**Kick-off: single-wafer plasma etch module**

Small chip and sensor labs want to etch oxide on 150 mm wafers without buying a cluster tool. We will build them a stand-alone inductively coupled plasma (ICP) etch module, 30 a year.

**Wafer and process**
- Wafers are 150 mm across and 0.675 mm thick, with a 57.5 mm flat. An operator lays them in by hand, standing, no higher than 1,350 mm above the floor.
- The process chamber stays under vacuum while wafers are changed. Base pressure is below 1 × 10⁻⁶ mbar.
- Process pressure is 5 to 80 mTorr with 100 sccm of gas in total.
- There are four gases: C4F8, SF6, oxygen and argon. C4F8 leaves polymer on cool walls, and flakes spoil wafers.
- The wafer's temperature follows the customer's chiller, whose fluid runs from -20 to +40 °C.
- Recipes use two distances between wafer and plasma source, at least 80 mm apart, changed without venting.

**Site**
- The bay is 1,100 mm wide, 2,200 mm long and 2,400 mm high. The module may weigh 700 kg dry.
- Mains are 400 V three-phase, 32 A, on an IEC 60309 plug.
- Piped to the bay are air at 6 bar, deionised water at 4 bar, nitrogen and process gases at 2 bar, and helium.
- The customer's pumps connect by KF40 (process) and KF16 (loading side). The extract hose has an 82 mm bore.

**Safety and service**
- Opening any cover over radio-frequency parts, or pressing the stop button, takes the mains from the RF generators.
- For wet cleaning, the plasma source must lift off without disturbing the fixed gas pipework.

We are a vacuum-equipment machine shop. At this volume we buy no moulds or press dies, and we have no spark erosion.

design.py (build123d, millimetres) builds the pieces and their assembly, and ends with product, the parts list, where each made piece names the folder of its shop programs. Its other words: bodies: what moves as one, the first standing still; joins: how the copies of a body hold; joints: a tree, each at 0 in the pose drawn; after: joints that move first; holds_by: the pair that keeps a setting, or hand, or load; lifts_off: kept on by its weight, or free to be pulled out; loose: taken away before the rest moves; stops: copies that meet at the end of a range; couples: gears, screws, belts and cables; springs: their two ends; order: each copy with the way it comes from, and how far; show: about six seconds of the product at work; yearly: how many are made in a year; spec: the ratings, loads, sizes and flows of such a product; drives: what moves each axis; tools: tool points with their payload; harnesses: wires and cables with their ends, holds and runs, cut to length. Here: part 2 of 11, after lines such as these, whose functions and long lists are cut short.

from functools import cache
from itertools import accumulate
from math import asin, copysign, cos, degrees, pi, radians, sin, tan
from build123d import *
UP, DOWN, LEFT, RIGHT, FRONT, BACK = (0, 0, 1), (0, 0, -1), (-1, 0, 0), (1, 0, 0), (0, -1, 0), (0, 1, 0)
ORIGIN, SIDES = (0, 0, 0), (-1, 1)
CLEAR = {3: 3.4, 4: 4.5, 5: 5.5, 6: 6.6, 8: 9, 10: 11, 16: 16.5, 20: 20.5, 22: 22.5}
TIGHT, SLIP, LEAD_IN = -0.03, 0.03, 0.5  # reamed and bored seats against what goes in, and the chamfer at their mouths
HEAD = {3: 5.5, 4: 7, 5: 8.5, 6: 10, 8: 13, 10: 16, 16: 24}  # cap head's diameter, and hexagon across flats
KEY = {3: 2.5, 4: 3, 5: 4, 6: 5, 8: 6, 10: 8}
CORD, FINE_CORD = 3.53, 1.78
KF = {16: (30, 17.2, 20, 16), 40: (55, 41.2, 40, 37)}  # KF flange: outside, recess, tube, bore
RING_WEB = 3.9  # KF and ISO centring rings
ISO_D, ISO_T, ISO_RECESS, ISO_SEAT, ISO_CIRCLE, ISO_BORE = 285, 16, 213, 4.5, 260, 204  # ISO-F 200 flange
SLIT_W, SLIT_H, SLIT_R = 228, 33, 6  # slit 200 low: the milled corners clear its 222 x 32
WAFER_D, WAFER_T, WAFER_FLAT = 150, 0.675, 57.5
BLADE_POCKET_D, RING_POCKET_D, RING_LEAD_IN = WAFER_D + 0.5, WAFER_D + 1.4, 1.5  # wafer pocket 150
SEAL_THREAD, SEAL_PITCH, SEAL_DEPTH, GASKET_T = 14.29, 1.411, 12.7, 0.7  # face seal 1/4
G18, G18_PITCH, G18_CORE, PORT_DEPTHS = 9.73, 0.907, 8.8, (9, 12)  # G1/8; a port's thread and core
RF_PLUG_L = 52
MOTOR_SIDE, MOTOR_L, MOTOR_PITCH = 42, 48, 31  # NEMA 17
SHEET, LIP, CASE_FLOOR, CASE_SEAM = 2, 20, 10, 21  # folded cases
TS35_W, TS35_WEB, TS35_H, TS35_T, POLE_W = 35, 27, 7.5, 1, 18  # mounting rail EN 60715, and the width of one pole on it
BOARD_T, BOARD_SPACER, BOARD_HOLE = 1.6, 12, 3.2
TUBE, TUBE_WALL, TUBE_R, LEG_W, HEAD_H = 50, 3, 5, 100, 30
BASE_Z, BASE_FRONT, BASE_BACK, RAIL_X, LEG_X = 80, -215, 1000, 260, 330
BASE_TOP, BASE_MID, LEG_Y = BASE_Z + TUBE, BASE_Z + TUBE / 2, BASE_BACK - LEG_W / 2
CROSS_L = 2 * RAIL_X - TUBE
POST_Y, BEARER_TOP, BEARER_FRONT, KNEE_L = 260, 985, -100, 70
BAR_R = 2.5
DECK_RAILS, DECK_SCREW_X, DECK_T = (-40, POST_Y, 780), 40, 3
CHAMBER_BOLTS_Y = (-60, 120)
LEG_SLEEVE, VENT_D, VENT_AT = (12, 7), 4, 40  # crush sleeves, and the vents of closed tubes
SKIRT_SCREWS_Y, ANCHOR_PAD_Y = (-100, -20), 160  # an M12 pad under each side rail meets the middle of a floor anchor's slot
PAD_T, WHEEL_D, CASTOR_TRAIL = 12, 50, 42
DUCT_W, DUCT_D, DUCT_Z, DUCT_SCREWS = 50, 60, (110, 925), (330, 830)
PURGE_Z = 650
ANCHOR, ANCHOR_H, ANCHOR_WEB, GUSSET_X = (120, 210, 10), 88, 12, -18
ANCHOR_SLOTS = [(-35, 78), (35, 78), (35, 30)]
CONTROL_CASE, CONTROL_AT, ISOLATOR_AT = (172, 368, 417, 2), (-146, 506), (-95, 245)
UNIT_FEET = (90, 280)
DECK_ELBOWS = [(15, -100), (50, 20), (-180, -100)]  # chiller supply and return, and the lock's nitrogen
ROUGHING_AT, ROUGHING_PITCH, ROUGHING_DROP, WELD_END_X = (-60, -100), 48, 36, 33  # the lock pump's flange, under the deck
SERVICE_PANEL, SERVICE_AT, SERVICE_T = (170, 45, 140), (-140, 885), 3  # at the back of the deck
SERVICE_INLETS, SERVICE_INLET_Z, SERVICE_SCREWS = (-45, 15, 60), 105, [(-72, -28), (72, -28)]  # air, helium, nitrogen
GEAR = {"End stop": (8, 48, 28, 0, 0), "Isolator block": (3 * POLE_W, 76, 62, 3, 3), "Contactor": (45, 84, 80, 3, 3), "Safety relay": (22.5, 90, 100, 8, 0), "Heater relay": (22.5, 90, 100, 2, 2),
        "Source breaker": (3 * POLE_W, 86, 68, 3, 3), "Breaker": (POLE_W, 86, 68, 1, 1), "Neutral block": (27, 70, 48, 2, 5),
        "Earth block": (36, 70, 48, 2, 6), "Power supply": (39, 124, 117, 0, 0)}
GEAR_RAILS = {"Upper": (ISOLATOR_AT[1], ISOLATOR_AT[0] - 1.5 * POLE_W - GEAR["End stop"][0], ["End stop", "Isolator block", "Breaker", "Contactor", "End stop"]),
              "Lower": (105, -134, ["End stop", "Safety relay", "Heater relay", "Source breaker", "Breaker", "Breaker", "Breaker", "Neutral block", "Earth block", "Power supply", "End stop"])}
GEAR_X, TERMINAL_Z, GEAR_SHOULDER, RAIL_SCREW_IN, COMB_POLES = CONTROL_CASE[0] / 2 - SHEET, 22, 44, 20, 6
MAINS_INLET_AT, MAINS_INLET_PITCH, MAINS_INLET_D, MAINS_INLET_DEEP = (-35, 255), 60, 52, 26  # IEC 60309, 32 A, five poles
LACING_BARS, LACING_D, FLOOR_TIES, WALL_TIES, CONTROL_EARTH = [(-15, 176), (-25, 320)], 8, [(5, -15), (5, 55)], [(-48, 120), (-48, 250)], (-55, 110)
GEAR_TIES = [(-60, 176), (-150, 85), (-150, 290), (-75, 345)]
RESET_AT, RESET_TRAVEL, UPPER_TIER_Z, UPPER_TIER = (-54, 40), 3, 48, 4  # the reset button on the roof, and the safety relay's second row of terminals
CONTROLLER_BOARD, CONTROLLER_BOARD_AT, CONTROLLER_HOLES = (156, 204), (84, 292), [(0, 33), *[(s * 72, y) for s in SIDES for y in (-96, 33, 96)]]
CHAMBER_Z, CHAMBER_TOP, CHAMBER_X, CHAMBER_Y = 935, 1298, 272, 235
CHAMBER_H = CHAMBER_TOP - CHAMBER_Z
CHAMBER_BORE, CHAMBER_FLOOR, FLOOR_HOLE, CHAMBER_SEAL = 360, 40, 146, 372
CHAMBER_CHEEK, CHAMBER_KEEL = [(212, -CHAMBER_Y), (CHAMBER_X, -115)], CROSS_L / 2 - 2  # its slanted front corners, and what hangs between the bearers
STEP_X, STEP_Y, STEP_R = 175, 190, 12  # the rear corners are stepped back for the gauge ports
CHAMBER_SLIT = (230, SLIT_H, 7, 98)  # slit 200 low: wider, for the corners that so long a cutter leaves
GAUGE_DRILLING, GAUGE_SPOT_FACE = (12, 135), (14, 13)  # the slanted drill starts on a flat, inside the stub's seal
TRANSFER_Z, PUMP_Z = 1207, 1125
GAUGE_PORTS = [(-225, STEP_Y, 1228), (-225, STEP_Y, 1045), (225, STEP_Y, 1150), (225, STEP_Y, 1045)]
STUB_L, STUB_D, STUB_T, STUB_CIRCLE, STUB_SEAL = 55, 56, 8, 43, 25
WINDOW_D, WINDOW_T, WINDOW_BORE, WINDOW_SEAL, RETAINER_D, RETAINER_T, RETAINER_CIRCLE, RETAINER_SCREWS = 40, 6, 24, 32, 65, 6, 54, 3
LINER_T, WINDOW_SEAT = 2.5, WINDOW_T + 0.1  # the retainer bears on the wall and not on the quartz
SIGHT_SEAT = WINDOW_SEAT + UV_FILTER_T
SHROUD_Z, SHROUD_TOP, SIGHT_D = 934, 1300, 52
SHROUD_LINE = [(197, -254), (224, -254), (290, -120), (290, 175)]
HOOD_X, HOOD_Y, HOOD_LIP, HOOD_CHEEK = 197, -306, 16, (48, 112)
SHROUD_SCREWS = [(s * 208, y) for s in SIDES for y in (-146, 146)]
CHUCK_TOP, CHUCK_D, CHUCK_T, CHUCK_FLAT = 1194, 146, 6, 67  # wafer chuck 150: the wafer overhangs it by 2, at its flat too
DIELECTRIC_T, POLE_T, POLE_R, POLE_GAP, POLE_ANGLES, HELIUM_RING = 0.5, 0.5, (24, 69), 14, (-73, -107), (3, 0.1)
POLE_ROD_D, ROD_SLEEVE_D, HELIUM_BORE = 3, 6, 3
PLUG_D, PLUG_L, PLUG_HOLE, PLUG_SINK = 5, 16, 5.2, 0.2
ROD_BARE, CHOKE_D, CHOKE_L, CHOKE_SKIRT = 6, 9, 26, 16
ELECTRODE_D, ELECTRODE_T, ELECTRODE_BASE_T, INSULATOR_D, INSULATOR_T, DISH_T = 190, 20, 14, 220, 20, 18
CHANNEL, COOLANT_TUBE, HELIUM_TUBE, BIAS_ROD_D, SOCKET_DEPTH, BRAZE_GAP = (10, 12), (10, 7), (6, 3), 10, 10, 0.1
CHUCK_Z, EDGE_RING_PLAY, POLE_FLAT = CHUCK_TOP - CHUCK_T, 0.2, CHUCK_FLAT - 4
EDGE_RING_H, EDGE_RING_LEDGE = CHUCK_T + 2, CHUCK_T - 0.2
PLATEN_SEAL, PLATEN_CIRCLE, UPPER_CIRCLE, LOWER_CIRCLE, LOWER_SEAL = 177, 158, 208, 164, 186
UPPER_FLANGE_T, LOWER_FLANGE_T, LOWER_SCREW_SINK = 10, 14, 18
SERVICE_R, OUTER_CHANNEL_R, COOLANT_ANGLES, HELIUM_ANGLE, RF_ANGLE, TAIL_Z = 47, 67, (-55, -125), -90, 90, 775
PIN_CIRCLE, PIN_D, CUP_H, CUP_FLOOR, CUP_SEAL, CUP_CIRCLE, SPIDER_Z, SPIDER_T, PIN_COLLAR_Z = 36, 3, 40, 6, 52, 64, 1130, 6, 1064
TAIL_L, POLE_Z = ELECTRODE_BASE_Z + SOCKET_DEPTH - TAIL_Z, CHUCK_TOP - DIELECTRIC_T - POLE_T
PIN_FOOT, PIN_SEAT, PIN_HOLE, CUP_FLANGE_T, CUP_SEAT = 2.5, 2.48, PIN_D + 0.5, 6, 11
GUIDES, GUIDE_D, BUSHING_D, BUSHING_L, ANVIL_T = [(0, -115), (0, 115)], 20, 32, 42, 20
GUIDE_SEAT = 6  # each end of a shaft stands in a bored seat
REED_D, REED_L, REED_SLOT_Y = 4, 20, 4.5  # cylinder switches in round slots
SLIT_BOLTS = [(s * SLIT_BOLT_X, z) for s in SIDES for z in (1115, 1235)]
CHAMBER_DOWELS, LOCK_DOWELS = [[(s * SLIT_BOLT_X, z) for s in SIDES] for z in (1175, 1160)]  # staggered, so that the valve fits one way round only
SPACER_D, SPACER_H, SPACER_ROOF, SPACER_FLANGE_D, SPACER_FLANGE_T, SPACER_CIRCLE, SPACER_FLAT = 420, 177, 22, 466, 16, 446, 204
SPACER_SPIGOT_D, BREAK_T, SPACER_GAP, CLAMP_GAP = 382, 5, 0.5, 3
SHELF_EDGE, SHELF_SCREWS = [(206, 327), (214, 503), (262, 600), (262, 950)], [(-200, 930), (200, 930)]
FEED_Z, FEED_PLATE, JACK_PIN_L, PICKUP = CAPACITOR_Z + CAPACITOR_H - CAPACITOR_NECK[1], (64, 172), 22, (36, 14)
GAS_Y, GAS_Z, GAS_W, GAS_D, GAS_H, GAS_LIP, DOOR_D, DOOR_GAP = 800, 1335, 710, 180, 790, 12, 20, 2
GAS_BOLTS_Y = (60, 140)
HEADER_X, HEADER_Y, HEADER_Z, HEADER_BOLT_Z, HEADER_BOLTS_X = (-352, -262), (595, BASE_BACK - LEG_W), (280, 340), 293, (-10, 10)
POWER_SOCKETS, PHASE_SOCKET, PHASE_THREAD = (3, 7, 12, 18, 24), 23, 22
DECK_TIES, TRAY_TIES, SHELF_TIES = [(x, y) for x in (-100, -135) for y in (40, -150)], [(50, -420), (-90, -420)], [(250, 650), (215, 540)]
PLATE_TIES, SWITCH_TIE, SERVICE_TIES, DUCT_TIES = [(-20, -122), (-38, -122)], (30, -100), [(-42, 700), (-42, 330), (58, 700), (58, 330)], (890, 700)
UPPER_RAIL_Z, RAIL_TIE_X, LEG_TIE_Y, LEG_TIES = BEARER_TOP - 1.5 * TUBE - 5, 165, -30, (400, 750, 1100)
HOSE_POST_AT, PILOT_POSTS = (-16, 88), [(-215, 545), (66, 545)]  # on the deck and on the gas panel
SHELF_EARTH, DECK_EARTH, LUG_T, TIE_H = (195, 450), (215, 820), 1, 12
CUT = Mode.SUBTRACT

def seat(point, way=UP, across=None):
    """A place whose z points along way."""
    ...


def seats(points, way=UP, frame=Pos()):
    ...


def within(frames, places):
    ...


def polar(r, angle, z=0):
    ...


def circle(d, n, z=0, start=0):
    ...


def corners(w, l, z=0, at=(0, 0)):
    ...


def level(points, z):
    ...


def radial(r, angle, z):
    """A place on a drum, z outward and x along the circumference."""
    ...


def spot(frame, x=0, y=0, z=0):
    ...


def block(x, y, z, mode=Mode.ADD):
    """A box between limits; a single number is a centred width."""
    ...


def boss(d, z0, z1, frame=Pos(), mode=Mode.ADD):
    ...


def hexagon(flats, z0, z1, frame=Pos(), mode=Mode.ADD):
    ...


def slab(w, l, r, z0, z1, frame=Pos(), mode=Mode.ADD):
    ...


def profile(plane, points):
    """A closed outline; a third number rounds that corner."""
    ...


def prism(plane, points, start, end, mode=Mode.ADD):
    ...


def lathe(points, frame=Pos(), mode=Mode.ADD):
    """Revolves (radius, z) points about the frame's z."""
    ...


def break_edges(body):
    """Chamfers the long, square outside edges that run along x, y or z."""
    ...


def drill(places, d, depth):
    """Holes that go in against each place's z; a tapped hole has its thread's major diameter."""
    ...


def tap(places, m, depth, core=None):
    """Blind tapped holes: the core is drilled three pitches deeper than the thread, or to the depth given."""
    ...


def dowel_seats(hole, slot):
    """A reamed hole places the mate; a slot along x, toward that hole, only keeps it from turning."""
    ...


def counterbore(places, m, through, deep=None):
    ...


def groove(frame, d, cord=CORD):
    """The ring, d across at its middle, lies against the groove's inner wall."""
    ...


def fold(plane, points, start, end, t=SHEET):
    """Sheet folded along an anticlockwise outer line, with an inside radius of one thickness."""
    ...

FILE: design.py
def tray(w, l, h, t=SHEET):
    """A sheet on z = 0 with four flanges folded up and relieved corners."""
    fold(Plane.XZ, [(-w / 2, h), (-w / 2, 0), (w / 2, 0), (w / 2, h)], 2 * t - l / 2, l / 2 - 2 * t, t)
    fold(Plane.YZ, [(-l / 2, h), (-l / 2, 0), (l / 2, 0), (l / 2, h)], 2 * t + 0.5 - w / 2, w / 2 - 2 * t - 0.5, t)


def arc_wall(r0, r1, z0, z1, angles, mode=Mode.ADD):
    plane = Plane(Rot(0, 0, angles[0]) * Plane.XZ.location)
    revolve(profile(plane, [(r0, z0), (r1, z0), (r1, z1), (r0, z1)]), Axis.Z, angles[1] - angles[0], mode=mode)


def arc_slot(r, angles, w, z0, z1, mode=Mode.ADD):
    """A round-ended strip along a circle."""
    arc_wall(r - w / 2, r + w / 2, z0, z1, angles, mode)
    for angle in angles:
        boss(w, z0, z1, Rot(0, 0, angle) * Pos(r, 0), mode)


def pipe(edges, start, way, d, bore):
    with BuildSketch(Plane(origin=start, z_dir=way)) as section:
        Circle(d / 2)
        if bore:
            Circle(bore / 2, mode=CUT)
    sweep(section.sketch, path=Wire(edges))


def kf_flange(size, frame, length):
    """A KF flange whose face looks along the frame's z, with so much tube behind it."""
    outside, recess, tube, bore = [d / 2 for d in KF[size]]
    back = 3 + (outside - tube) * tan(radians(15))
    lathe([(bore, -length), (tube, -length), (tube, -back), (outside, -3), (outside, 0), (recess, 0), (recess, -2.5), (bore, -2.5)], frame)


def seal_male(frame):
    """Face seal 1/4 male: bead, nose, thread and hexagon; the bead's crest is on the frame's origin."""
    lathe([(0, -0.4), (3.4, -0.4), (3.75, 0), (4.1, 0), (4.45, -0.4), (6.1, -0.4), (6.1, -4.8), (SEAL_THREAD / 2, -4.8), (SEAL_THREAD / 2, -15.7), (0, -15.7)], frame)
    hexagon(16, -22, -15.7, frame)


def seal_female(frame):
    """Face seal 1/4 female nut; its gland's bead is on the frame's origin."""
    hexagon(19.05, SEAL_DEPTH - 20.6, SEAL_DEPTH, frame)
    boss(SEAL_THREAD, 0, SEAL_DEPTH, frame, CUT)


# ---- Standard parts
@cache
def make_cap_screw(m, length):
    with BuildPart() as p:
        lathe([(0, -length), (0.4 * m, -length), (m / 2, 0.1 * m - length), (m / 2, 0), (HEAD[m] / 2, 0), (HEAD[m] / 2, 0.9 * m), (0.45 * HEAD[m], m), (0, m)])
        hexagon(KEY[m], 0.45 * m, m, mode=CUT)
    return p.part


@cache
def make_button_screw(m, length):
    r = min(0.95 * m, 5.25)
    with BuildPart() as p:
        lathe([(0, -length), (m / 2, -length), (m / 2, 0), (r, 0), (r, 0.08 * m), (0.9 * r, 0.22 * m), (0.45 * r, 0.55 * m), (0, 0.55 * m)])
        hexagon({3: 2, 4: 2.5, 5: 3, 6: 4}[m], 0.22 * m, 0.55 * m, mode=CUT)
    return p.part


@cache
def make_sunk_screw(m, length):
    with BuildPart() as p:
        lathe([(0, -length), (m / 2, -length), (m / 2, -0.62 * m), (1.12 * m, 0), (0, 0)])
        hexagon({3: 2, 4: 2.5, 5: 3, 6: 4, 8: 5}[m], -0.44 * m, 0, mode=CUT)
    return p.part


@cache
def make_hex_bolt(m, length):
    with BuildPart() as p:
        boss(m, -length, 0)
        hexagon(HEAD[m], 0, {8: 5.3, 10: 6.4}[m])
    return p.part


def make_vented(screw):
    """Drilled along its axis, so that a blind hole in vacuum is pumped out."""
    with BuildPart() as p:
        add(screw)
        Hole(0.5)
    return p.part


def make_dowel(d, length):
    with BuildPart() as p:
        boss(d, 0, length)
        chamfer(p.edges().filter_by(GeomType.CIRCLE), d / 10)
    return p.part


def make_set_screw(m, length):
    with BuildPart() as p:
        boss(m, -length, 0)
        hexagon(m / 2, -m / 2, 0, mode=CUT)
    return p.part


def make_stud(m, length):
    with BuildPart() as p:
        boss(m, -length, 0)
    return p.part


def make_nut(m, flats, height):
    with BuildPart() as p:
        hexagon(flats, 0, height)
        Hole(m / 2)
    return p.part


def make_sleeve(d, bore, length):
    """A plain tube, or a rod if it has no bore."""
    with BuildPart() as p:
        boss(d, 0, length)
        if bore:
            Hole(bore / 2)
    return p.part


def make_pillar(d, length, m, thread=None):
    """A round bar, tapped at both ends."""
    with BuildPart() as p:
        boss(d, 0, length)
        chamfer(p.edges().filter_by(GeomType.CIRCLE), LEAD_IN)
        tap([seat(ORIGIN, DOWN), seat((0, 0, length))], m, thread or 2.5 * m)
    return p.part


def make_hex_spacer(m, length, stud=0):
    with BuildPart() as p:
        hexagon(m + 3, 0, length)
        drill([seat((0, 0, length))], m, max(10, 2 * m + 2) if stud else length)
        if stud:
            boss(m, -stud, 0)
    return p.part


def make_o_ring(d, cord=CORD):
    with BuildPart() as p:
        Torus(d / 2, cord / 2)
    return p.part


def make_loop_seal(w, l, r):
    """An O-ring as it lies in a rectangular groove."""
    with BuildSketch() as outline:
        RectangleRounded(w, l, r)
    path = outline.sketch.wire()
    with BuildPart() as p:
        with BuildSketch(Plane(origin=path @ 0, z_dir=path % 0)):
            Circle(CORD / 2)
        sweep(path=path)
    return p.part


def make_bent_tube(points, d, bore, radius):
    """Straights and bends of one radius; the origin is the first point."""
    with BuildPart() as p:
        with BuildLine():
            path = FilletPolyline(*[Vector(point) - Vector(points[0]) for point in points], radius=radius)
        with BuildSketch(Plane(origin=ORIGIN, z_dir=Vector(points[1]) - Vector(points[0]))):
            Circle(d / 2)
            Circle(bore / 2, mode=CUT)
        sweep(path=path)
    return p.part


def make_hose(start, via, end, d, bore, lead=20):
    """A hose that leaves two sockets along their z; the origin is the first socket's floor."""
    a, b, *middle, c, e = [Vector(point) - start.position for point in (spot(start), spot(start, z=lead), *via, spot(end, z=lead), spot(end))]
    with BuildPart() as p:
        with BuildLine() as path:
            Line(a, b)
            Spline(b, *middle, c, tangents=((b - a).normalized(), (e - c).normalized()), tangent_scalars=(1, 1))
            Line(c, e)
        pipe(path.line.edges(), a, b - a, d, bore)
    return p.part


def make_grommet(hole, t):
    r = hole / 2
    with BuildPart() as p:
        lathe([(r - 2.5, -t - 2), (r, -t - 2), (r + 1.2, -t), (r, -t), (r, 0), (r + 2.5, 0), (r + 2.5, 2, 1), (r - 2.5, 2)])
    return p.part


def make_kf_ring(size):
    """KF centring ring, its O-ring as squeezed."""
    lip, h = KF[size][1] / 2 - 0.1, RING_WEB / 2
    with BuildPart() as p:
        lathe([(lip - 0.5, -h - 2), (lip, -h - 2), (lip, -h), (lip + 6, -h, 1.8), (lip + 6, h, 1.8), (lip, h), (lip, h + 2), (lip - 0.5, h + 2)])
    return p.part


def make_kf_clamp(size, nut=False):
    """One jaw; the hinge is at -x, the lug for the wing nut at +x."""
    rim, bore = KF[size][0] / 2, KF[size][2] / 2 + 1.5
    mouth, root = [3 + RING_WEB / 2 + (rim - r) * tan(radians(15)) for r in (bore, rim + 2)]
    with BuildPart() as p:
        lathe([(bore, -8), (rim + 7, -8, 3), (rim + 7, 8, 3), (bore, 8), (bore, mouth), (rim + 2, root), (rim + 2, -root), (bore, -mouth)])
        block((rim + 4, rim + 18), 18, 12)
        boss(10, -6, 6, Pos(-rim - 8, 0))
        block(120, (-60, 0), 20, CUT)
        if nut:
            add(wing_nut_seat(size) * make_wing_nut())
    return p.part


def wing_nut_seat(size):
    return seat((KF[size][0] / 2 + 13, 9, 0), BACK, UP)


def make_wing_nut():
    with BuildPart() as p:
        boss(11, 0, 10)
        prism(Plane.XZ, [(-5, 2), (5, 2), (16, 12), (14, 20, 3), (0, 10), (-14, 20, 3), (-16, 12)], -2, 2)
    return p.part


def make_motor():
    with BuildPart() as p:
        block(MOTOR_SIDE, MOTOR_SIDE, (-MOTOR_L, 0))
        chamfer(p.edges().filter_by(Axis.Z), 4)
        boss(22, 0, 2)
        block(16, (0, MOTOR_SIDE / 2 + 6), (-MOTOR_L, 10 - MOTOR_L))
        drill(seats(corners(MOTOR_PITCH, MOTOR_PITCH)), 3, 5)
        boss(5.1, -20, 2, mode=CUT)
    return p.part


def make_motor_shaft():
    with BuildPart() as p:
        boss(5, -20, 24)
    return p.part


def make_coupling(length):
    """Beam coupling: 5 mm motor shaft below, 6 mm shaft above."""
    with BuildPart() as p:
        lathe([(2.5, 0), (9.5, 0), (9.5, 9), (7.5, 9), (7.5, length - 9), (9.5, length - 9), (9.5, length), (3, length), (3, length / 2), (2.5, length / 2)])
        drill(within(coupling_screws(length), [Pos(0, 0, 1)]), 4, 9)
    return p.part


def coupling_screws(length):
    return seats([(0, 8.5, 4.5), (0, 9, length - 4.5)], BACK)


def make_cylinder(size):
    """ISO 21287 compact cylinder, hanging under its mounting face."""
    with BuildPart() as p:
        slab(size["side"], size["side"], size["screw"], -size["length"], 0)
        boss(size["bore"], 12 - size["length"], -16, mode=CUT)
        boss(size["rod"] + 0.1, -16, 0, mode=CUT)
        drill(seats(corners(size["pitch"], size["pitch"])), CLEAR[size["screw"]], size["length"])
        drill(air_ports(size), size["port"], 7)
        if size["lock"]:
            slab(size["lock"], size["lock"], 4, 0, 14, seat((0, -size["side"] / 2, 24 - size["length"]), FRONT))
        for s in SIDES:
            boss(REED_D, -size["length"], 0, Pos(size["side"] / 2 - 2.5, s * REED_SLOT_Y), CUT)
            block((size["side"] / 2 - 2.5, size["side"] / 2), (s * REED_SLOT_Y - 1.6, s * REED_SLOT_Y + 1.6), (-size["length"], 0), CUT)
    return p.part


def air_ports(size):
    return seats([(-size["side"] / 2, 0, z) for z in (-9, 8 - size["length"])], LEFT)


def reed_places(size):
    """Level with the piston's magnet at each end of the stroke."""
    low = -(size["length"] + size["stroke"] + size["spare"]) / 2 - 2
    return [Pos(size["side"] / 2 - 2.5, s * REED_SLOT_Y, z) for s, z in zip(SIDES, (low, low + size["stroke"]))]


def make_reed_switch():
    """Its own screw spreads it in the slot; the lead leaves square to the cylinder."""
    with BuildPart() as p:
        boss(REED_D, -REED_L / 2, REED_L / 2)
        block((0, 2.5), 2.8, REED_L)
        block((0, 8), 2.8, 5)
    return p.part


def make_piston_rod(size):
    """Drawn retracted, in its cylinder's coordinates."""
    crown, end = -16 - size["stroke"] - size["spare"], size["proud"]
    with BuildPart() as p:
        boss(size["bore"] - 0.1, 12 - size["length"], crown)
        boss(size["rod"], crown, end)
        for s in SIDES:
            block((s * size["flats"] / 2, s * size["rod"]), size["rod"], (end - 5, end), CUT)
        boss(size["thread"], *sorted((end, end + size["tip"])), mode=Mode.ADD if size["tip"] > 0 else CUT)
    return p.part


def make_fan(side, pitch, hole=4):
    with BuildPart() as p:
        slab(side, side, 5, 0, 25)
        Hole(side / 2 - 2)
        block(side - 3, 4, (22, 25))
        block(4, side - 3, (22, 25))
        boss(36, 3, 25)
        with Locations(*[Rot(0, 0, 360 * k / 7) * Pos(side / 4 + 5, 0, 11.5) * Rot(45, 0, 0) for k in range(7)]):
            Box(side / 2 - 20, 18, 1.5)
        drill(seats(corners(pitch, pitch), DOWN), hole, 25)
    return p.part


def make_fitting():
    """Straight push-in fitting, G1/8 to 10 mm."""
    with BuildPart() as p:
        boss(G18, -7, 0)
        hexagon(17, 0, 10)
        boss(16, 10, 22)
        boss(10, 8, 22, mode=CUT)
        Hole(3)
    return p.part


def make_quick_coupling():
    with BuildPart() as p:
        lathe([(3, -7), (G18 / 2, -7), (G18 / 2, 0), (7, 0), (7, 26), (11, 26), (11, 48), (8, 48), (8, 75), (5, 75), (5, 61), (3, 61)])
        hexagon(17, 0, 9)
        hexagon(19, 52, 61)
        Hole(3)
    return p.part


def make_elbow_fitting():
    with BuildPart() as p:
        boss(G18, -7, 0)
        hexagon(19, 0, 7)
        slab(18, 18, 4, 7, 26)
        boss(17, 0, 28, seat((0, 0, 17), RIGHT))
        drill([seat((28, 0, 17), RIGHT)], 10, 14)
        drill([seat((28, 0, 17), RIGHT)], 5, 28)
        boss(6, -7, 21, mode=CUT)
    return p.part


def jack_pin(thread):
    return round(thread / 5)


def make_rf_jack(thread):
    """Bulkhead jack: 7-16 (M29 x 1.5) or N (5/8-24)."""
    with BuildPart() as p:
        boss(16, -14, 0)
        hexagon(thread + 6, 0, 6)
        boss(thread, 6, 22)
        boss(thread - 7, 12, 22, mode=CUT)
        boss(jack_pin(thread), -JACK_PIN_L, 20)
    return p.part


def make_rf_plug(thread):
    """In its jack's coordinates."""
    with BuildPart() as p:
        hexagon(thread + 4, 8, 28)
        lathe([(0, 28), (9, 28), (9, 40), (7, RF_PLUG_L), (0, RF_PLUG_L)])
        boss(thread, 8, 22, mode=CUT)
    return p.part


def bare_board(size, holes):
    with BuildPart() as p:
        block(*size, (0, BOARD_T))
        drill(seats(level(holes, BOARD_T)), BOARD_HOLE, BOARD_T)
    return p.part


# ---- Folded cases: a hood and a back with lips, a thick floor and two flat sides
def side_holes(case):
    """(y, z) of the screws in a side."""
    _, l, h, rows = case
    edge = l / 2 - LIP / 2 - 1
    upright = [(s * edge, CASE_FLOOR + 35 + k * (h - 55) / rows) for s in SIDES for k in range(rows)]
    return [*upright, *[(k * edge / 3, h - LIP / 2 - 1) for k in (-3, -1, 1, 3)]], [(s * l / 4, CASE_FLOOR / 2) for s in SIDES]


def side_screws(case, s):
    return seats([(s * case[0] / 2, y, z) for row in side_holes(case) for y, z in row], (s, 0, 0))


def end_screws(case, s):
    return seats([(i * case[0] / 4, s * case[1] / 2, CASE_FLOOR / 2) for i in SIDES], (0, s, 0))


def case_end(case, s):
    """The lips of the front or back wall, and the screw holes."""
    x, y = case[0] / 2 - SHEET, case[1] / 2
    fold(Plane.XY, [(s * x, s * (y - LIP)), (s * x, s * y), (-s * x, s * y), (-s * x, s * (y - LIP))], CASE_FLOOR + 1, case[2] - CASE_SEAM)
    drill([screw for side in SIDES for screw in side_screws(case, side)], 4, 3 * SHEET)
    drill(end_screws(case, s), CLEAR[4], SHEET)


def case_hood(case):
    """Front and roof."""
    x, y, h = case[0] / 2 - SHEET, case[1] / 2, case[2]
    fold(Plane.YZ, [(y, h - CASE_SEAM), (y, h), (-y, h), (-y, 0)], 2 * SHEET - x, x - 2 * SHEET)
    fold(Plane.XZ, [(x, h - LIP), (x, h), (-x, h), (-x, h - LIP)], 2.5 * SHEET - y, y - 2.5 * SHEET)
    case_end(case, -1)


def case_back(case):
    # Welded to the hood, since so deep a U would strike the brake's ram
    block(case[0] - 6 * SHEET, (case[1] / 2 - SHEET, case[1] / 2), (0, case[2] - CASE_SEAM))
    case_end(case, 1)


def case_floor(case):
    block(case[0] - 2 * SHEET, case[1] - 2 * SHEET, (0, CASE_FLOOR))
    for s in SIDES:
        tap(side_screws(case, s)[-2:] + end_screws(case, s), 4, 12)


def case_side(case):
    """Lies on z = 0; its x and y are the case's y and z."""
    slab(case[1], case[2], 2 * SHEET, 0, SHEET, Pos(0, case[2] / 2))
    drill(seats([(y, z, SHEET) for row in side_holes(case) for y, z in row]), CLEAR[4], SHEET)


def side_place(case, s):
    return seat((s * (case[0] - SHEET) / 2 - SHEET / 2, 0, 0), RIGHT)


# ---- Frame
def box_section(w, h, length):
    slab(w, h, TUBE_R, 0, length)
    slab(w - 2 * TUBE_WALL, h - 2 * TUBE_WALL, TUBE_R - TUBE_WALL, 0, length, mode=CUT)


def vent(h, z, way=FRONT):
    drill([seat((0, way[1] * h / 2, z), way)], VENT_D, TUBE_WALL)


def make_tube_cap(w, h):
    """Ribbed insert for an open tube end."""
    with BuildPart() as p:
        slab(w, h, TUBE_R, 0, 3)
        slab(w - 2 * TUBE_WALL, h - 2 * TUBE_WALL, TUBE_R - TUBE_WALL, -12, 0)
        slab(w - 2 * TUBE_WALL - 4, h - 2 * TUBE_WALL - 4, 1, -12, 0, mode=CUT)
    return p.part


def make_leg_sleeve():
    return make_sleeve(*LEG_SLEEVE, LEG_W)


def make_side_rail():
    with BuildPart() as p:
        box_section(TUBE, TUBE, BASE_BACK - LEG_W - BASE_FRONT - TUBE)
        drill(seats([(TUBE / 2, 0, y - BASE_FRONT - TUBE) for y in SKIRT_SCREWS_Y], RIGHT), 6, TUBE_WALL)  # these vent it too
    return p.part


def make_cross_rail():
    with BuildPart() as p:
        box_section(TUBE, TUBE, CROSS_L)
        drill(seats([(0, TUBE / 2, CROSS_L / 2 + s * DECK_SCREW_X) for s in SIDES], BACK), 6, TUBE_WALL)
        drill(seats([(TUBE / 2, 0, CROSS_L / 2 + s * RAIL_TIE_X) for s in SIDES], RIGHT), 5, TUBE_WALL)
        vent(TUBE, VENT_AT)
    return p.part


def make_rear_rail():
    with BuildPart() as p:
        box_section(LEG_W, TUBE, 2 * LEG_X + TUBE)
        vent(TUBE, LEG_X + TUBE / 2)
    return p.part


def make_rail_cap():
    with BuildPart() as p:
        slab(LEG_W - 2 * TUBE_WALL, TUBE - 2 * TUBE_WALL, TUBE_R - TUBE_WALL, -TUBE_WALL, 0)
    return p.part


def make_base_corner():
    with BuildPart() as p:
        prism(Plane.XY, [(0, 0), (TUBE, 0), (TUBE, TUBE, TUBE - 5), (0, TUBE)], 0, TUBE)
    return p.part


def make_post():
    h, half = BEARER_TOP - BASE_TOP, TUBE / 2
    with BuildPart() as p:
        slab(TUBE, TUBE, BAR_R, 0, h)
        prism(Plane.YZ, [(-half, h - TUBE), (half, h), (-half, h)], -half, half, CUT)
        tap(seats([(half, 0, z - BASE_TOP) for z in DUCT_SCREWS + DUCT_TIES], RIGHT), 5, 11)
        tap([seat((0, -half, PURGE_Z - BASE_TOP), FRONT)], 6, 12)
    return p.part


def make_bearer():
    half = TUBE / 2
    with BuildPart() as p:
        slab(TUBE, TUBE, BAR_R, 0, POST_Y + half - BEARER_FRONT)
        prism(Plane.YZ, [(-half, 0), (half, 0), (-half, TUBE)], -half, half, CUT)
        drill(seats([(0, half, POST_Y + half - y) for y in CHAMBER_BOLTS_Y], BACK), CLEAR[10], TUBE)
    return p.part


def make_knee():
    """Mitred on its inner side, so that the rising match passes it by more than a finger"""
    half = TUBE / 2
    with BuildPart() as p:
        slab(TUBE, TUBE, BAR_R, 0, KNEE_L)
        prism(Plane.YZ, [(-half, KNEE_L - TUBE), (half, KNEE_L), (-half, KNEE_L)], -half, half, CUT)
    return p.part


def make_leg():
    with BuildPart() as p:
        box_section(TUBE, LEG_W, GAS_Z - HEAD_H - BASE_TOP)
        drill(seats([(x, LEG_W / 2, HEADER_BOLT_Z - BASE_TOP) for x in HEADER_BOLTS_X], BACK), LEG_SLEEVE[0], LEG_W)
        drill(seats([(-TUBE / 2, LEG_TIE_Y, z - BASE_TOP) for z in LEG_TIES], LEFT), 5, TUBE_WALL)
        vent(LEG_W, VENT_AT, BACK)
    return p.part


def make_leg_head():
    with BuildPart() as p:
        box_section(TUBE, HEAD_H, BASE_BACK - GAS_Y)
        drill(seats([(0, -HEAD_H / 2, y) for y in GAS_BOLTS_Y], FRONT), 6, TUBE_WALL)
    return p.part


def make_shelf_rail():
    length = 2 * LEG_X - TUBE
    with BuildPart() as p:
        box_section(TUBE, TUBE, length)
        drill(seats([(0, TUBE / 2, length / 2 + x) for x, _ in SHELF_SCREWS], BACK), 6, TUBE_WALL)
        vent(TUBE, VENT_AT)
    return p.part


def make_castor_pad():
    with BuildPart() as p:
        slab(TUBE, 80, 5, 0, PAD_T)
        Hole(6)
    return p.part


def make_castor():
    """Levelling castor, its foot wound up."""
    top = BASE_Z - PAD_T
    with BuildPart() as p:
        lathe([(0, 6), (15, 6), (15, 16), (8, 18), (8, 30), (15, 30), (15, 52), (32, 56), (32, top), (6, top), (6, top + PAD_T - 1), (0, top + PAD_T - 1)])
        for y in (-17, 13):
            prism(Plane.XZ, [(0, 60), (0, 40), (CASTOR_TRAIL, 14, 8), (CASTOR_TRAIL + 14, 28, 8), (25, 60)], y, y + 4)
        boss(8, -17, 17, seat((CASTOR_TRAIL, 0, WHEEL_D / 2), BACK))
    return p.part


def make_castor_wheel():
    with BuildPart() as p:
        lathe([(4.05, -12.5), (WHEEL_D / 2, -12.5, 3), (WHEEL_D / 2, 12.5, 3), (4.05, 12.5)])
    return p.part


def make_deck():
    front, back = BASE_FRONT + TUBE + 2, BASE_BACK - LEG_W - 2
    with BuildPart() as p:
        slab(CROSS_L - 4, back - front, 5, 0, DECK_T, Pos(0, (front + back) / 2))
        drill(seats(level(DECK_SCREWS + DECK_UNIT_SCREWS, DECK_T)), CLEAR[6], DECK_T)
        drill(seats(level(DECK_ELBOWS, DECK_T)), CLEAR[16], DECK_T)
        drill([Pos(*ROUGHING_AT, DECK_T)], KF[16][0] + 2, DECK_T)
        drill(seats(level([*DECK_TIES, *SERVICE_TIES, *ISLAND_SCREWS, HOSE_POST_AT, DECK_EARTH, *[spot(SERVICE, *at) for at in SERVICE_SCREWS]], DECK_T)), 5, DECK_T)
    return p.part


def make_cable_duct():
    """Slotted trunking, its back on x = 0."""
    with BuildPart() as p:
        block((0, DUCT_W), DUCT_D, (0, DUCT_Z[1] - DUCT_Z[0]))
        block((2, DUCT_W), DUCT_D - 4, (0, DUCT_Z[1] - DUCT_Z[0]), CUT)
        with Locations(*[(DUCT_W / 2 + 2, 0, z) for z in range(20, DUCT_Z[1] - DUCT_Z[0], 25)]):
            Box(DUCT_W - 20, DUCT_D, 8, mode=CUT)
        drill(seats([(2, 0, z - DUCT_Z[0]) for z in DUCT_SCREWS + DUCT_TIES], RIGHT), CLEAR[5], 2)
    return p.part


def make_anchor_foot():
    w, l, t = ANCHOR
    with BuildPart() as p:
        with BuildSketch():
            RectangleRounded(w, l, 20)
            with Locations(*[(x, s * y) for s in SIDES for x, y in ANCHOR_SLOTS]):
                SlotOverall(30, 16, mode=CUT)
        extrude(amount=t)
    return p.part


def make_anchor_web():
    with BuildPart() as p:
        with BuildSketch():
            Trapezoid(ANCHOR[0] - 4, ANCHOR_H, 85, align=(Align.CENTER, Align.MIN))
            with Locations((10, ANCHOR_H / 2 + 4)):
                SlotOverall(56, 13, rotation=90, mode=CUT)
        extrude(amount=ANCHOR_WEB)
    return p.part


def make_anchor_gusset():
    with BuildPart() as p:
        prism(Plane.XY, [(0, 0), (82, 0), (82, 6), (8, ANCHOR_H - 4), (0, ANCHOR_H - 4)], 0, ANCHOR[2])
    return p.part


# ---- Units on the deck
def mains_inlet_place():
    return seat((MAINS_INLET_AT[0], CONTROL_CASE[1] / 2, MAINS_INLET_AT[1]), BACK)


def mains_inlet_screws():
    return seats(corners(MAINS_INLET_PITCH, MAINS_INLET_PITCH, -SHEET), DOWN, mains_inlet_place())


def lacing_screws():
    return [seat((x, s * CONTROL_CASE[1] / 2, z), (0, s, 0)) for x, z in LACING_BARS for s in SIDES]


def wall_ties():
    return seats([(x, SHEET - CONTROL_CASE[1] / 2, z) for x, z in WALL_TIES], BACK)


def make_control_hood():
    with BuildPart() as p:
        case_hood(CONTROL_CASE)
        for k, place in control_sockets().items():
            drill([place], CLEAR[PHASE_THREAD if k == PHASE_SOCKET else 16], SHEET)
        drill(lacing_screws(), CLEAR[4], SHEET)
        drill(wall_ties(), 5, SHEET)
        drill([Pos(*RESET_AT, CONTROL_CASE[2])], CLEAR[22], SHEET)
    return p.part


def make_control_back():
    with BuildPart() as p:
        case_back(CONTROL_CASE)
        drill([mains_inlet_place()], MAINS_INLET_D + 1, SHEET)
        drill(mains_inlet_screws() + lacing_screws(), CLEAR[4], SHEET)
    return p.part


def make_control_floor():
    with BuildPart() as p:
        case_floor(CONTROL_CASE)
        drill(seats(corners(*UNIT_FEET), DOWN), 6, CASE_FLOOR)
        drill(seats(level([*FLOOR_TIES, CONTROL_EARTH], CASE_FLOOR)), 5, CASE_FLOOR)
    return p.part


def make_control_lid():
    with BuildPart() as p:
        case_side(CONTROL_CASE)
        drill([Pos(*ISOLATOR_AT, SHEET)], CLEAR[22], SHEET)
    return p.part


def on_plate(y, z, out=0):
    """In the control box, looking toward its lid; y is up."""
    return seat((GEAR_X - out, y, z), LEFT, FRONT)


def gear_edges(rail):
    _, start, names = GEAR_RAILS[rail]
    return list(accumulate((GEAR[name][0] for name in names), initial=start))


def gear_places(name):
    return [on_plate(y + GEAR[name][0] / 2, z, TS35_H) for rail, (z, _, names) in GEAR_RAILS.items() for other, y in zip(names, gear_edges(rail)) if other == name]


def gear_rail_screws(out):
    return [on_plate(y, z, out) for rail, (z, start, _) in GEAR_RAILS.items() for y in (start + RAIL_SCREW_IN, gear_edges(rail)[-1] - RAIL_SCREW_IN)]


def make_control_plate():
    """It carries both rails and the controller board."""
    flat = [side_place(CONTROL_CASE, 1).inverse()]
    with BuildPart() as p:
        case_side(CONTROL_CASE)
        drill(within(flat, gear_rail_screws(0)), CLEAR[5], SHEET)
        drill(within(flat, seats(level(CONTROLLER_HOLES, 0), UP, on_plate(*CONTROLLER_BOARD_AT))), 3, SHEET)
        drill(within(flat, [on_plate(*at) for at in GEAR_TIES]), 5, SHEET)
    return p.part

def make_gear_rail(rail):
    """It runs from the origin toward -x."""
    length = gear_edges(rail)[-1] - gear_edges(rail)[0]
    with BuildPart() as p:
        block((-length, 0), TS35_WEB, (0, TS35_H))
        block((-length, 0), TS35_W, (TS35_H - TS35_T, TS35_H))
        block((-length, 0), TS35_WEB - 2 * TS35_T, (TS35_T, TS35_H), CUT)
        drill(seats([(x, 0, TS35_T) for x in (-RAIL_SCREW_IN, RAIL_SCREW_IN - length)]), CLEAR[5], TS35_T)
    return p.part


def pole_places(w, poles):
    return [w * ((k + 0.5) / poles - 0.5) for k in range(poles)]


def gear_case(name, stepped=True):
    """z = 0 is the rail's face, and a sprung foot grips its flanges. Wires enter above and below, under their clamp screws."""
    w, h, deep, *terminals = GEAR[name]
    shoulder = min(GEAR_SHOULDER, deep) if stepped else deep
    block(w - 0.4, h, (-4, shoulder))
    block(w - 0.4, 45, (0, deep))
    block(w, TS35_W - 3, (-4, 0), CUT)
    block(w, TS35_W, (-TS35_T, 0), CUT)
    for s, poles in zip((1, -1), terminals):
        for x in pole_places(w, poles):
            drill([seat((x, s * h / 2, TERMINAL_Z), (0, s, 0)), Pos(x, s * (h / 2 - 7), shoulder)], min(0.7 * w / poles, 7), 1.5)


def make_terminal_block(name):
    with BuildPart() as p:
        gear_case(name)
    return p.part


def make_breaker(name):
    w, h, deep, poles, _ = GEAR[name]
    with BuildPart() as p:
        gear_case(name)
        block(w - 6, (2, 9), (deep, deep + 8))
        for x in pole_places(w, poles):
            block((x - 2.5, x + 2.5), (h / 2 - 12, h / 2), (10, 11.5), CUT)  # for the busbar's pins
    return p.part


def make_busbar():
    """Three insulated bars, whose pins take L1, L2 and L3 in turn; the origin is on the rail, at its middle."""
    top = GEAR["Source breaker"][1] / 2
    with BuildPart() as p:
        block(COMB_POLES * POLE_W, (top, top + 14), (3, 16))
        for x in pole_places(COMB_POLES * POLE_W, COMB_POLES):
            block((x - 2.5, x + 2.5), (top - 11, top), (10, 11.5))
    return p.part


def make_contactor():
    deep = GEAR["Contactor"][2]
    with BuildPart() as p:
        gear_case("Contactor")
        block(24, 10, (deep - 3, deep), CUT)
    return p.part


def make_relay(name):
    with BuildPart() as p:
        gear_case(name, False)
        drill(seats([(0, y, GEAR[name][2]) for y in (0, 8, 16)]), 3, 1)  # lamps
        if name == "Safety relay":
            drill(seats([(x, GEAR[name][1] / 2, UPPER_TIER_Z) for x in pole_places(GEAR[name][0], UPPER_TIER)], BACK), 3.5, 1.5)
    return p.part


def supply_terminals(s):
    """On its front: the output above, the mains below."""
    _, h, deep = GEAR["Power supply"][:3]
    return (0, s * (h / 2 - 12), deep)


def make_power_supply():
    w, h, deep = GEAR["Power supply"][:3]
    with BuildPart() as p:
        gear_case("Power supply", False)
        with Locations(*[(0, s * h / 2, z) for s in SIDES for z in range(15, deep - 10, 8)]):
            Box(w - 10, 4, 4, mode=CUT)  # air grilles
        drill([Pos(x, 0) * Pos(supply_terminals(s)) for s, poles in ((1, 2), (-1, 3)) for x in pole_places(7.5 * poles, poles)], 4, 1.5)
    return p.part


def make_isolator_block():
    """Its shaft slides into the handle's coupling, which holds the lid on while the switch is closed."""
    deep = GEAR["Isolator block"][2]
    with BuildPart() as p:
        gear_case("Isolator block")
        boss(16, deep, deep + 8)
        block(6, 6, (deep, CONTROL_CASE[0] - SHEET - TS35_H - 35))
    return p.part


def make_mains_inlet():
    with BuildPart() as p:
        slab(75, 75, 6, 0, 10)
        boss(MAINS_INLET_D, -MAINS_INLET_DEEP, 0)
        lathe([(31.7, 10), (31.7, 56), (29.4, 56), (29.4, 10)])
        for point in circle(30.3, 5, 10, 90):
            boss(6, 0, 44, Pos(point))
        drill(seats(corners(MAINS_INLET_PITCH, MAINS_INLET_PITCH), DOWN), 4, 10)
    return p.part


def make_lacing_bar():
    length = CONTROL_CASE[1] - 2 * SHEET
    with BuildPart() as p:
        boss(LACING_D, 0, length)
        tap([seat(ORIGIN, DOWN), Pos(0, 0, length)], 4, 10)
    return p.part


def make_controller_board():
    return bare_board(CONTROLLER_BOARD, CONTROLLER_HOLES)


def make_isolator():
    with BuildPart() as p:
        slab(66, 66, 6, 0, 10)
        boss(22, -14, 0)
        boss(20, -50, -14)
        block(6.1, 6.1, (-50, -30), CUT)
    return p.part


def make_isolator_knob():
    with BuildPart() as p:
        boss(48, 0, 8)
        slab(14, 80, 6, 8, 28)
    return p.part


def make_generator(size, outlet):
    w, l, h = size
    with BuildPart() as p:
        slab(w, l, 4, 0, h)
        with Locations(*[(0, s * l / 2, z) for s in SIDES for z in range(30, h - 70, 14)]):
            Box(w - 40, 6, 6, mode=CUT)  # air grilles
        drill(seats(corners(*UNIT_FEET), DOWN), 6, 12)
        drill([outlet], 16, 24)
    return p.part


def make_purge_valve():
    """Needle valve for the pump's nitrogen purge, on a mounting stud."""
    along = seat((0, 0, 16), RIGHT)
    with BuildPart() as p:
        boss(6, -8, 0)
        slab(30, 26, 3, 0, 30)
        boss(16, -38, 50, along)
        hexagon(22, -36, -20, along)
        hexagon(22, 20, 36, along)
        hexagon(12, 0, 34, seat((28, 0, 16), BACK))
        boss(4, -38, 50, along, CUT)
    return p.part


def service_inlets():
    return seats([(x, -SERVICE_T, SERVICE_INLET_Z) for x in SERVICE_INLETS], FRONT)


def make_service_panel():
    """The origin is under the middle of its back."""
    w, foot, h = SERVICE_PANEL
    with BuildPart() as p:
        fold(Plane.YZ, [(-foot, 0), (0, 0), (0, h)], -w / 2, w / 2, SERVICE_T)
        drill(service_inlets(), CLEAR[16], SERVICE_T)
        drill(seats(level(SERVICE_SCREWS, SERVICE_T)), CLEAR[5], SERVICE_T)
    return p.part


def make_air_regulator():
    """Filter regulator with its knob up (+y), its bowl down and a gauge; the inlet passes through the panel."""
    upright = seat((0, 0, 24), BACK)
    with BuildPart() as p:
        lathe([(0, -34), (5, -34), (6, -28), (4.5, -26), (6, -24), (6, -14), (8, -14), (8, 0), (0, 0)])
        slab(40, 40, 5, 0, 48)
        lathe([(0, -88), (4, -88), (4, -78), (18, -78, 9), (18, 0), (15, 0), (15, 62, 3), (0, 62)], upright)
        lathe([(0, 0), (6, 0), (6, 26), (20, 26), (20, 42), (0, 42)], seat((0, 0, 24), LEFT))
        boss(6, -34, 48, mode=CUT)
        drill([Pos(0, 0, 48)], G18, 8)
    return p.part


def make_bulkhead_union():
    """Compression union for 6 mm tube; z = 0 bears on the panel."""
    with BuildPart() as p:
        boss(16, -14, 0)
        hexagon(22, 0, 6)
        boss(11, -20, 12)
        for z in (-32, 12):
            hexagon(13, z, z + 12)
        Hole(2)
    return p.part


# ---- Chamber
def window_seat(frame, through, deep=WINDOW_SEAT):
    drill([frame], WINDOW_BORE, through)
    drill([frame], WINDOW_D + 0.5, deep)
    groove(frame * Pos(0, 0, -deep), WINDOW_SEAL)
    tap(seats(circle(RETAINER_CIRCLE, RETAINER_SCREWS), UP, frame), 4, 9)


def stub_screws(frame, z=0):
    return seats(circle(STUB_CIRCLE, 4, z, 45), UP, frame)


def iso_holes(frame, z=0):
    return seats(circle(ISO_CIRCLE, 12, z, 15), UP, frame)


def gauge_drillings(z):
    """They slant in from the stepped corners at 40 degrees."""
    return [seat((x, y, height - z), polar(1, 50 if x > 0 else 130)) * Pos(0, 0, 6) for x, y, height in GAUGE_PORTS]


def chamber_faces():
    """Top, slit, pump port and the two windows."""
    z = TRANSFER_Z - CHAMBER_Z
    return [Pos(0, 0, CHAMBER_H), seat((0, -CHAMBER_Y, z), FRONT), seat((0, CHAMBER_Y, PUMP_Z - CHAMBER_Z), BACK), *[seat((s * CHAMBER_X, 0, z), (s, 0, 0)) for s in SIDES]]


def chamber_dowels():
    return seats([(x, -CHAMBER_Y, z - CHAMBER_Z) for x, z in CHAMBER_DOWELS], FRONT)


def make_chamber():
    half = [*CHAMBER_CHEEK, (CHAMBER_X, STEP_Y), (STEP_X, STEP_Y, STEP_R), (STEP_X, CHAMBER_Y)]
    top, slit, pump, *windows = chamber_faces()
    with BuildPart() as p:
        prism(Plane.XY, half + [(-x, *rest) for x, *rest in half[::-1]], 0, CHAMBER_H)
        for s in SIDES:
            block((s * CHAMBER_KEEL, s * CHAMBER_X), 2 * CHAMBER_Y, (0, BEARER_TOP - CHAMBER_Z), CUT)
        break_edges(p.part)
        lathe([(0, 0), (FLOOR_HOLE / 2, 0), (FLOOR_HOLE / 2, CHAMBER_FLOOR), (CHAMBER_BORE / 2, CHAMBER_FLOOR), (CHAMBER_BORE / 2, CHAMBER_H), (0, CHAMBER_H)], mode=CUT)
        tap(seats([(s * RAIL_X, y, BEARER_TOP - CHAMBER_Z) for s in SIDES for y in CHAMBER_BOLTS_Y], DOWN), 10, 25)
        for window in windows:
            window_seat(window, 100, SIGHT_SEAT)
        slab(*CHAMBER_SLIT[:3], -CHAMBER_SLIT[3], 0, slit, CUT)
        tap(seats([(x, -CHAMBER_Y, z - CHAMBER_Z) for x, z in SLIT_BOLTS], FRONT), 8, 18)
        dowel_seats(*chamber_dowels())
        drill([pump], ISO_BORE, 120)  # ISO-F 200 port
        drill([pump], ISO_RECESS, ISO_SEAT)
        tap(iso_holes(pump), 10, 20)
        for port in seats([(x, y, z - CHAMBER_Z) for x, y, z in GAUGE_PORTS], BACK):
            tap(stub_screws(port), 5, 11)
        drill(gauge_drillings(CHAMBER_Z), *GAUGE_SPOT_FACE)
        drill(gauge_drillings(CHAMBER_Z), *GAUGE_DRILLING)
        groove(top * Pos(0, 0, SPACER_GAP), CHAMBER_SEAL)
        tap(seats(circle(SPACER_CIRCLE, 8, CHAMBER_H, 22.5)), 8, 18)  # these take the lifting eyes too
        tap(seats(level(SHROUD_SCREWS, CHAMBER_H)), 6, 16)
        counterbore(seats(circle(LOWER_CIRCLE, 6), DOWN), 6, CHAMBER_FLOOR, LOWER_SCREW_SINK)
        drill(seats(level(GUIDES, 0), DOWN), GUIDE_D + SLIP, GUIDE_SEAT)
        tap(seats(level(GUIDES, GUIDE_SEAT), DOWN), 10, 21, 24)
    return p.part


def make_liner():
    z, r = CHAMBER_Z + CHAMBER_FLOOR, CHAMBER_BORE / 2 - 0.25
    slit = degrees(asin(SLIT_W / 2 / (r - LINER_T)))
    with BuildPart() as p:
        boss(2 * r, 0, CHAMBER_TOP - z - 0.5)
        Hole(r - LINER_T)
        arc_wall(r - 5, r + 1, TRANSFER_Z - z - SLIT_H / 2, TRANSFER_Z - z + SLIT_H / 2, (270 - slit, 270 + slit), CUT)
        drill([radial(r + 1, angle, TRANSFER_Z - z) for angle in (0, 180)], WINDOW_BORE, 10)
        drill([radial(r + 1, 40 if x > 0 else 140, height - z) for x, _, height in GAUGE_PORTS], 60, 10)
        for k in range(-4, 5):  # slots screen the pump from the plasma
            slab(18, ISO_BORE - 7 * k * k, 8, -10, 1, radial(r, 90 + 7 * k, PUMP_Z - z), CUT)
    return p.part


def make_window_retainer():
    with BuildPart() as p:
        boss(RETAINER_D, 0, RETAINER_T)
        Hole(WINDOW_BORE / 2 + 2)
        drill(seats(circle(RETAINER_CIRCLE, RETAINER_SCREWS, RETAINER_T)), CLEAR[4], RETAINER_T)
    return p.part


def make_port_stub():
    with BuildPart() as p:
        kf_flange(16, Pos(0, 0, STUB_L), STUB_L)  # KF16 flange
        lathe([(KF[16][3] / 2 + 1, 0), (STUB_D / 2, 0), (STUB_D / 2, STUB_T), (KF[16][3] / 2 + 1, STUB_T)])
        groove(seat(ORIGIN, DOWN), STUB_SEAL)
        drill(stub_screws(Pos(), STUB_T), CLEAR[5], STUB_T)
    return p.part


def make_right_shroud():
    with BuildPart() as p:
        fold(Plane.XY, SHROUD_LINE, 0, CHAMBER_TOP - SHROUD_Z)
        drill([seat((SHROUD_LINE[-1][0], 0, TRANSFER_Z - SHROUD_Z), RIGHT)], SIGHT_D, SHEET)
    return p.part


def make_left_shroud():
    with BuildPart() as p:
        mirror(make_right_shroud(), Plane.YZ)
    return p.part


def make_right_shroud_top():
    """Its front runs out over the slit valve as a hood, with a lip and a cheek folded down."""
    face, bend = SHROUD_LINE[0][1], 2 * SHEET
    with BuildPart() as p:
        prism(Plane.XY, [(0.5, face), *SHROUD_LINE[1:], (0.5, SHROUD_LINE[-1][1])], 0, SHEET)
        fold(Plane.YZ, [(face, SHEET), (HOOD_Y, SHEET), (HOOD_Y, SHEET - HOOD_LIP)], 0.5, HOOD_X - bend)
        fold(Plane.XZ, [(HOOD_X, SHEET - HOOD_CHEEK[1]), (HOOD_X, SHEET), (HOOD_X - 20, SHEET)], -face + SHEET, -HOOD_Y - bend - 0.5)
        prism(Plane.YZ, [(HOOD_Y, SHEET - HOOD_CHEEK[0]), (HOOD_Y, -HOOD_CHEEK[1]), (face - bend, -HOOD_CHEEK[1])], HOOD_X - bend, HOOD_X, CUT)
        boss(SPACER_FLANGE_D + 6, 0, SHEET, mode=CUT)
        drill(seats(level(SHROUD_SCREWS[2:], SHEET)), CLEAR[6], SHEET)
    return p.part


def make_left_shroud_top():
    with BuildPart() as p:
        mirror(make_right_shroud_top(), Plane.YZ)
    return p.part


# ---- Platen
def make_wafer():
    flat = (WAFER_D ** 2 - WAFER_FLAT ** 2) ** 0.5 / 2
    with BuildPart() as p:
        boss(WAFER_D, 0, WAFER_T)
        block(WAFER_D, (-WAFER_D, -flat), (0, WAFER_T), CUT)
    return p.part


def wafer_holes(z, helium=HELIUM_BORE):
    """Three lift pins and the helium feed."""
    drill(seats(circle(PIN_CIRCLE, 3, z, 90)), PIN_HOLE, z)
    drill([seat(polar(SERVICE_R, HELIUM_ANGLE, z))], helium, z)


def service_places(angles, z, way=UP):
    return seats([polar(SERVICE_R, angle, z) for angle in angles], way)


def pole_outline(play=0):
    """The half ring on +x."""
    with BuildSketch() as outline:
        Circle(POLE_R[1] + play)
        Circle(POLE_R[0] - play, mode=CUT)
        with Locations((0, -POLE_FLAT - play)):
            Rectangle(CHUCK_D, CHUCK_D, align=(Align.CENTER, Align.MAX), mode=CUT)
        with Locations((POLE_GAP / 2 - play, 0)):
            Rectangle(CHUCK_D, CHUCK_D, align=(Align.MAX, Align.CENTER), mode=CUT)
        fillet(outline.vertices().group_by(Axis.X)[0], 3 + play)
    return outline.sketch


def chuck_disc(t, play=0, mode=Mode.ADD):
    """The chuck's outline, with its flat toward the lock."""
    with BuildSketch() as outline:
        Circle(CHUCK_D / 2 + play)
        with Locations((0, -CHUCK_FLAT - play)):
            Rectangle(CHUCK_D, CHUCK_D, align=(Align.CENTER, Align.MAX), mode=CUT)
    extrude(outline.sketch, t, mode=mode)


def make_chuck():
    t = CHUCK_T - DIELECTRIC_T
    with BuildPart() as p:
        chuck_disc(t)
        for angle in (0, 180):
            extrude(Pos(0, 0, t) * Rot(0, angle, 0) * pole_outline(0.8), POLE_T, DOWN, mode=CUT)
        drill(service_places(POLE_ANGLES, t), POLE_ROD_D + 0.5, t)
        drill(service_places(POLE_ANGLES, 0, DOWN), ROD_SLEEVE_D + 0.5, 3)
        wafer_holes(t, PLUG_HOLE)
    return p.part


def make_chuck_pole():
    """Turned over, the same foil is the other pole."""
    with BuildPart() as p:
        extrude(pole_outline(), POLE_T)
        drill(service_places(POLE_ANGLES[:1], POLE_T), POLE_ROD_D + BRAZE_GAP, POLE_T)
    return p.part


def make_pole_rod():
    return make_sleeve(POLE_ROD_D, 0, POLE_Z + POLE_T - TAIL_Z)


def make_pole_choke():
    """Keeps the bias off the supply's lead. The rod's end stands on z = 0, and the skirt laps its sleeve."""
    with BuildPart() as p:
        boss(CHOKE_D, -CHOKE_L, CHOKE_SKIRT)
        boss(POLE_ROD_D, 0, ROD_BARE, mode=CUT)
        boss(ROD_SLEEVE_D, ROD_BARE, CHOKE_SKIRT, mode=CUT)
    return p.part


def make_chuck_dielectric():
    t, (wide, deep) = DIELECTRIC_T, HELIUM_RING
    with BuildPart() as p:
        chuck_disc(t)
        lathe([(SERVICE_R - wide / 2, t), (SERVICE_R - wide / 2, t - deep), (SERVICE_R + wide / 2, t - deep), (SERVICE_R + wide / 2, t)], mode=CUT)  # spreads the helium
        wafer_holes(t, PLUG_HOLE)
    return p.part


def make_edge_ring():
    r, h = RING_POCKET_D / 2, EDGE_RING_H
    with BuildPart() as p:
        boss(INSULATOR_D, 0, h)
        lathe([(0, EDGE_RING_LEDGE), (r, EDGE_RING_LEDGE), (r, h - RING_LEAD_IN), (r + RING_LEAD_IN, h), (0, h)], mode=CUT)  # wafer pocket 150
        chuck_disc(h, EDGE_RING_PLAY, CUT)
    return p.part
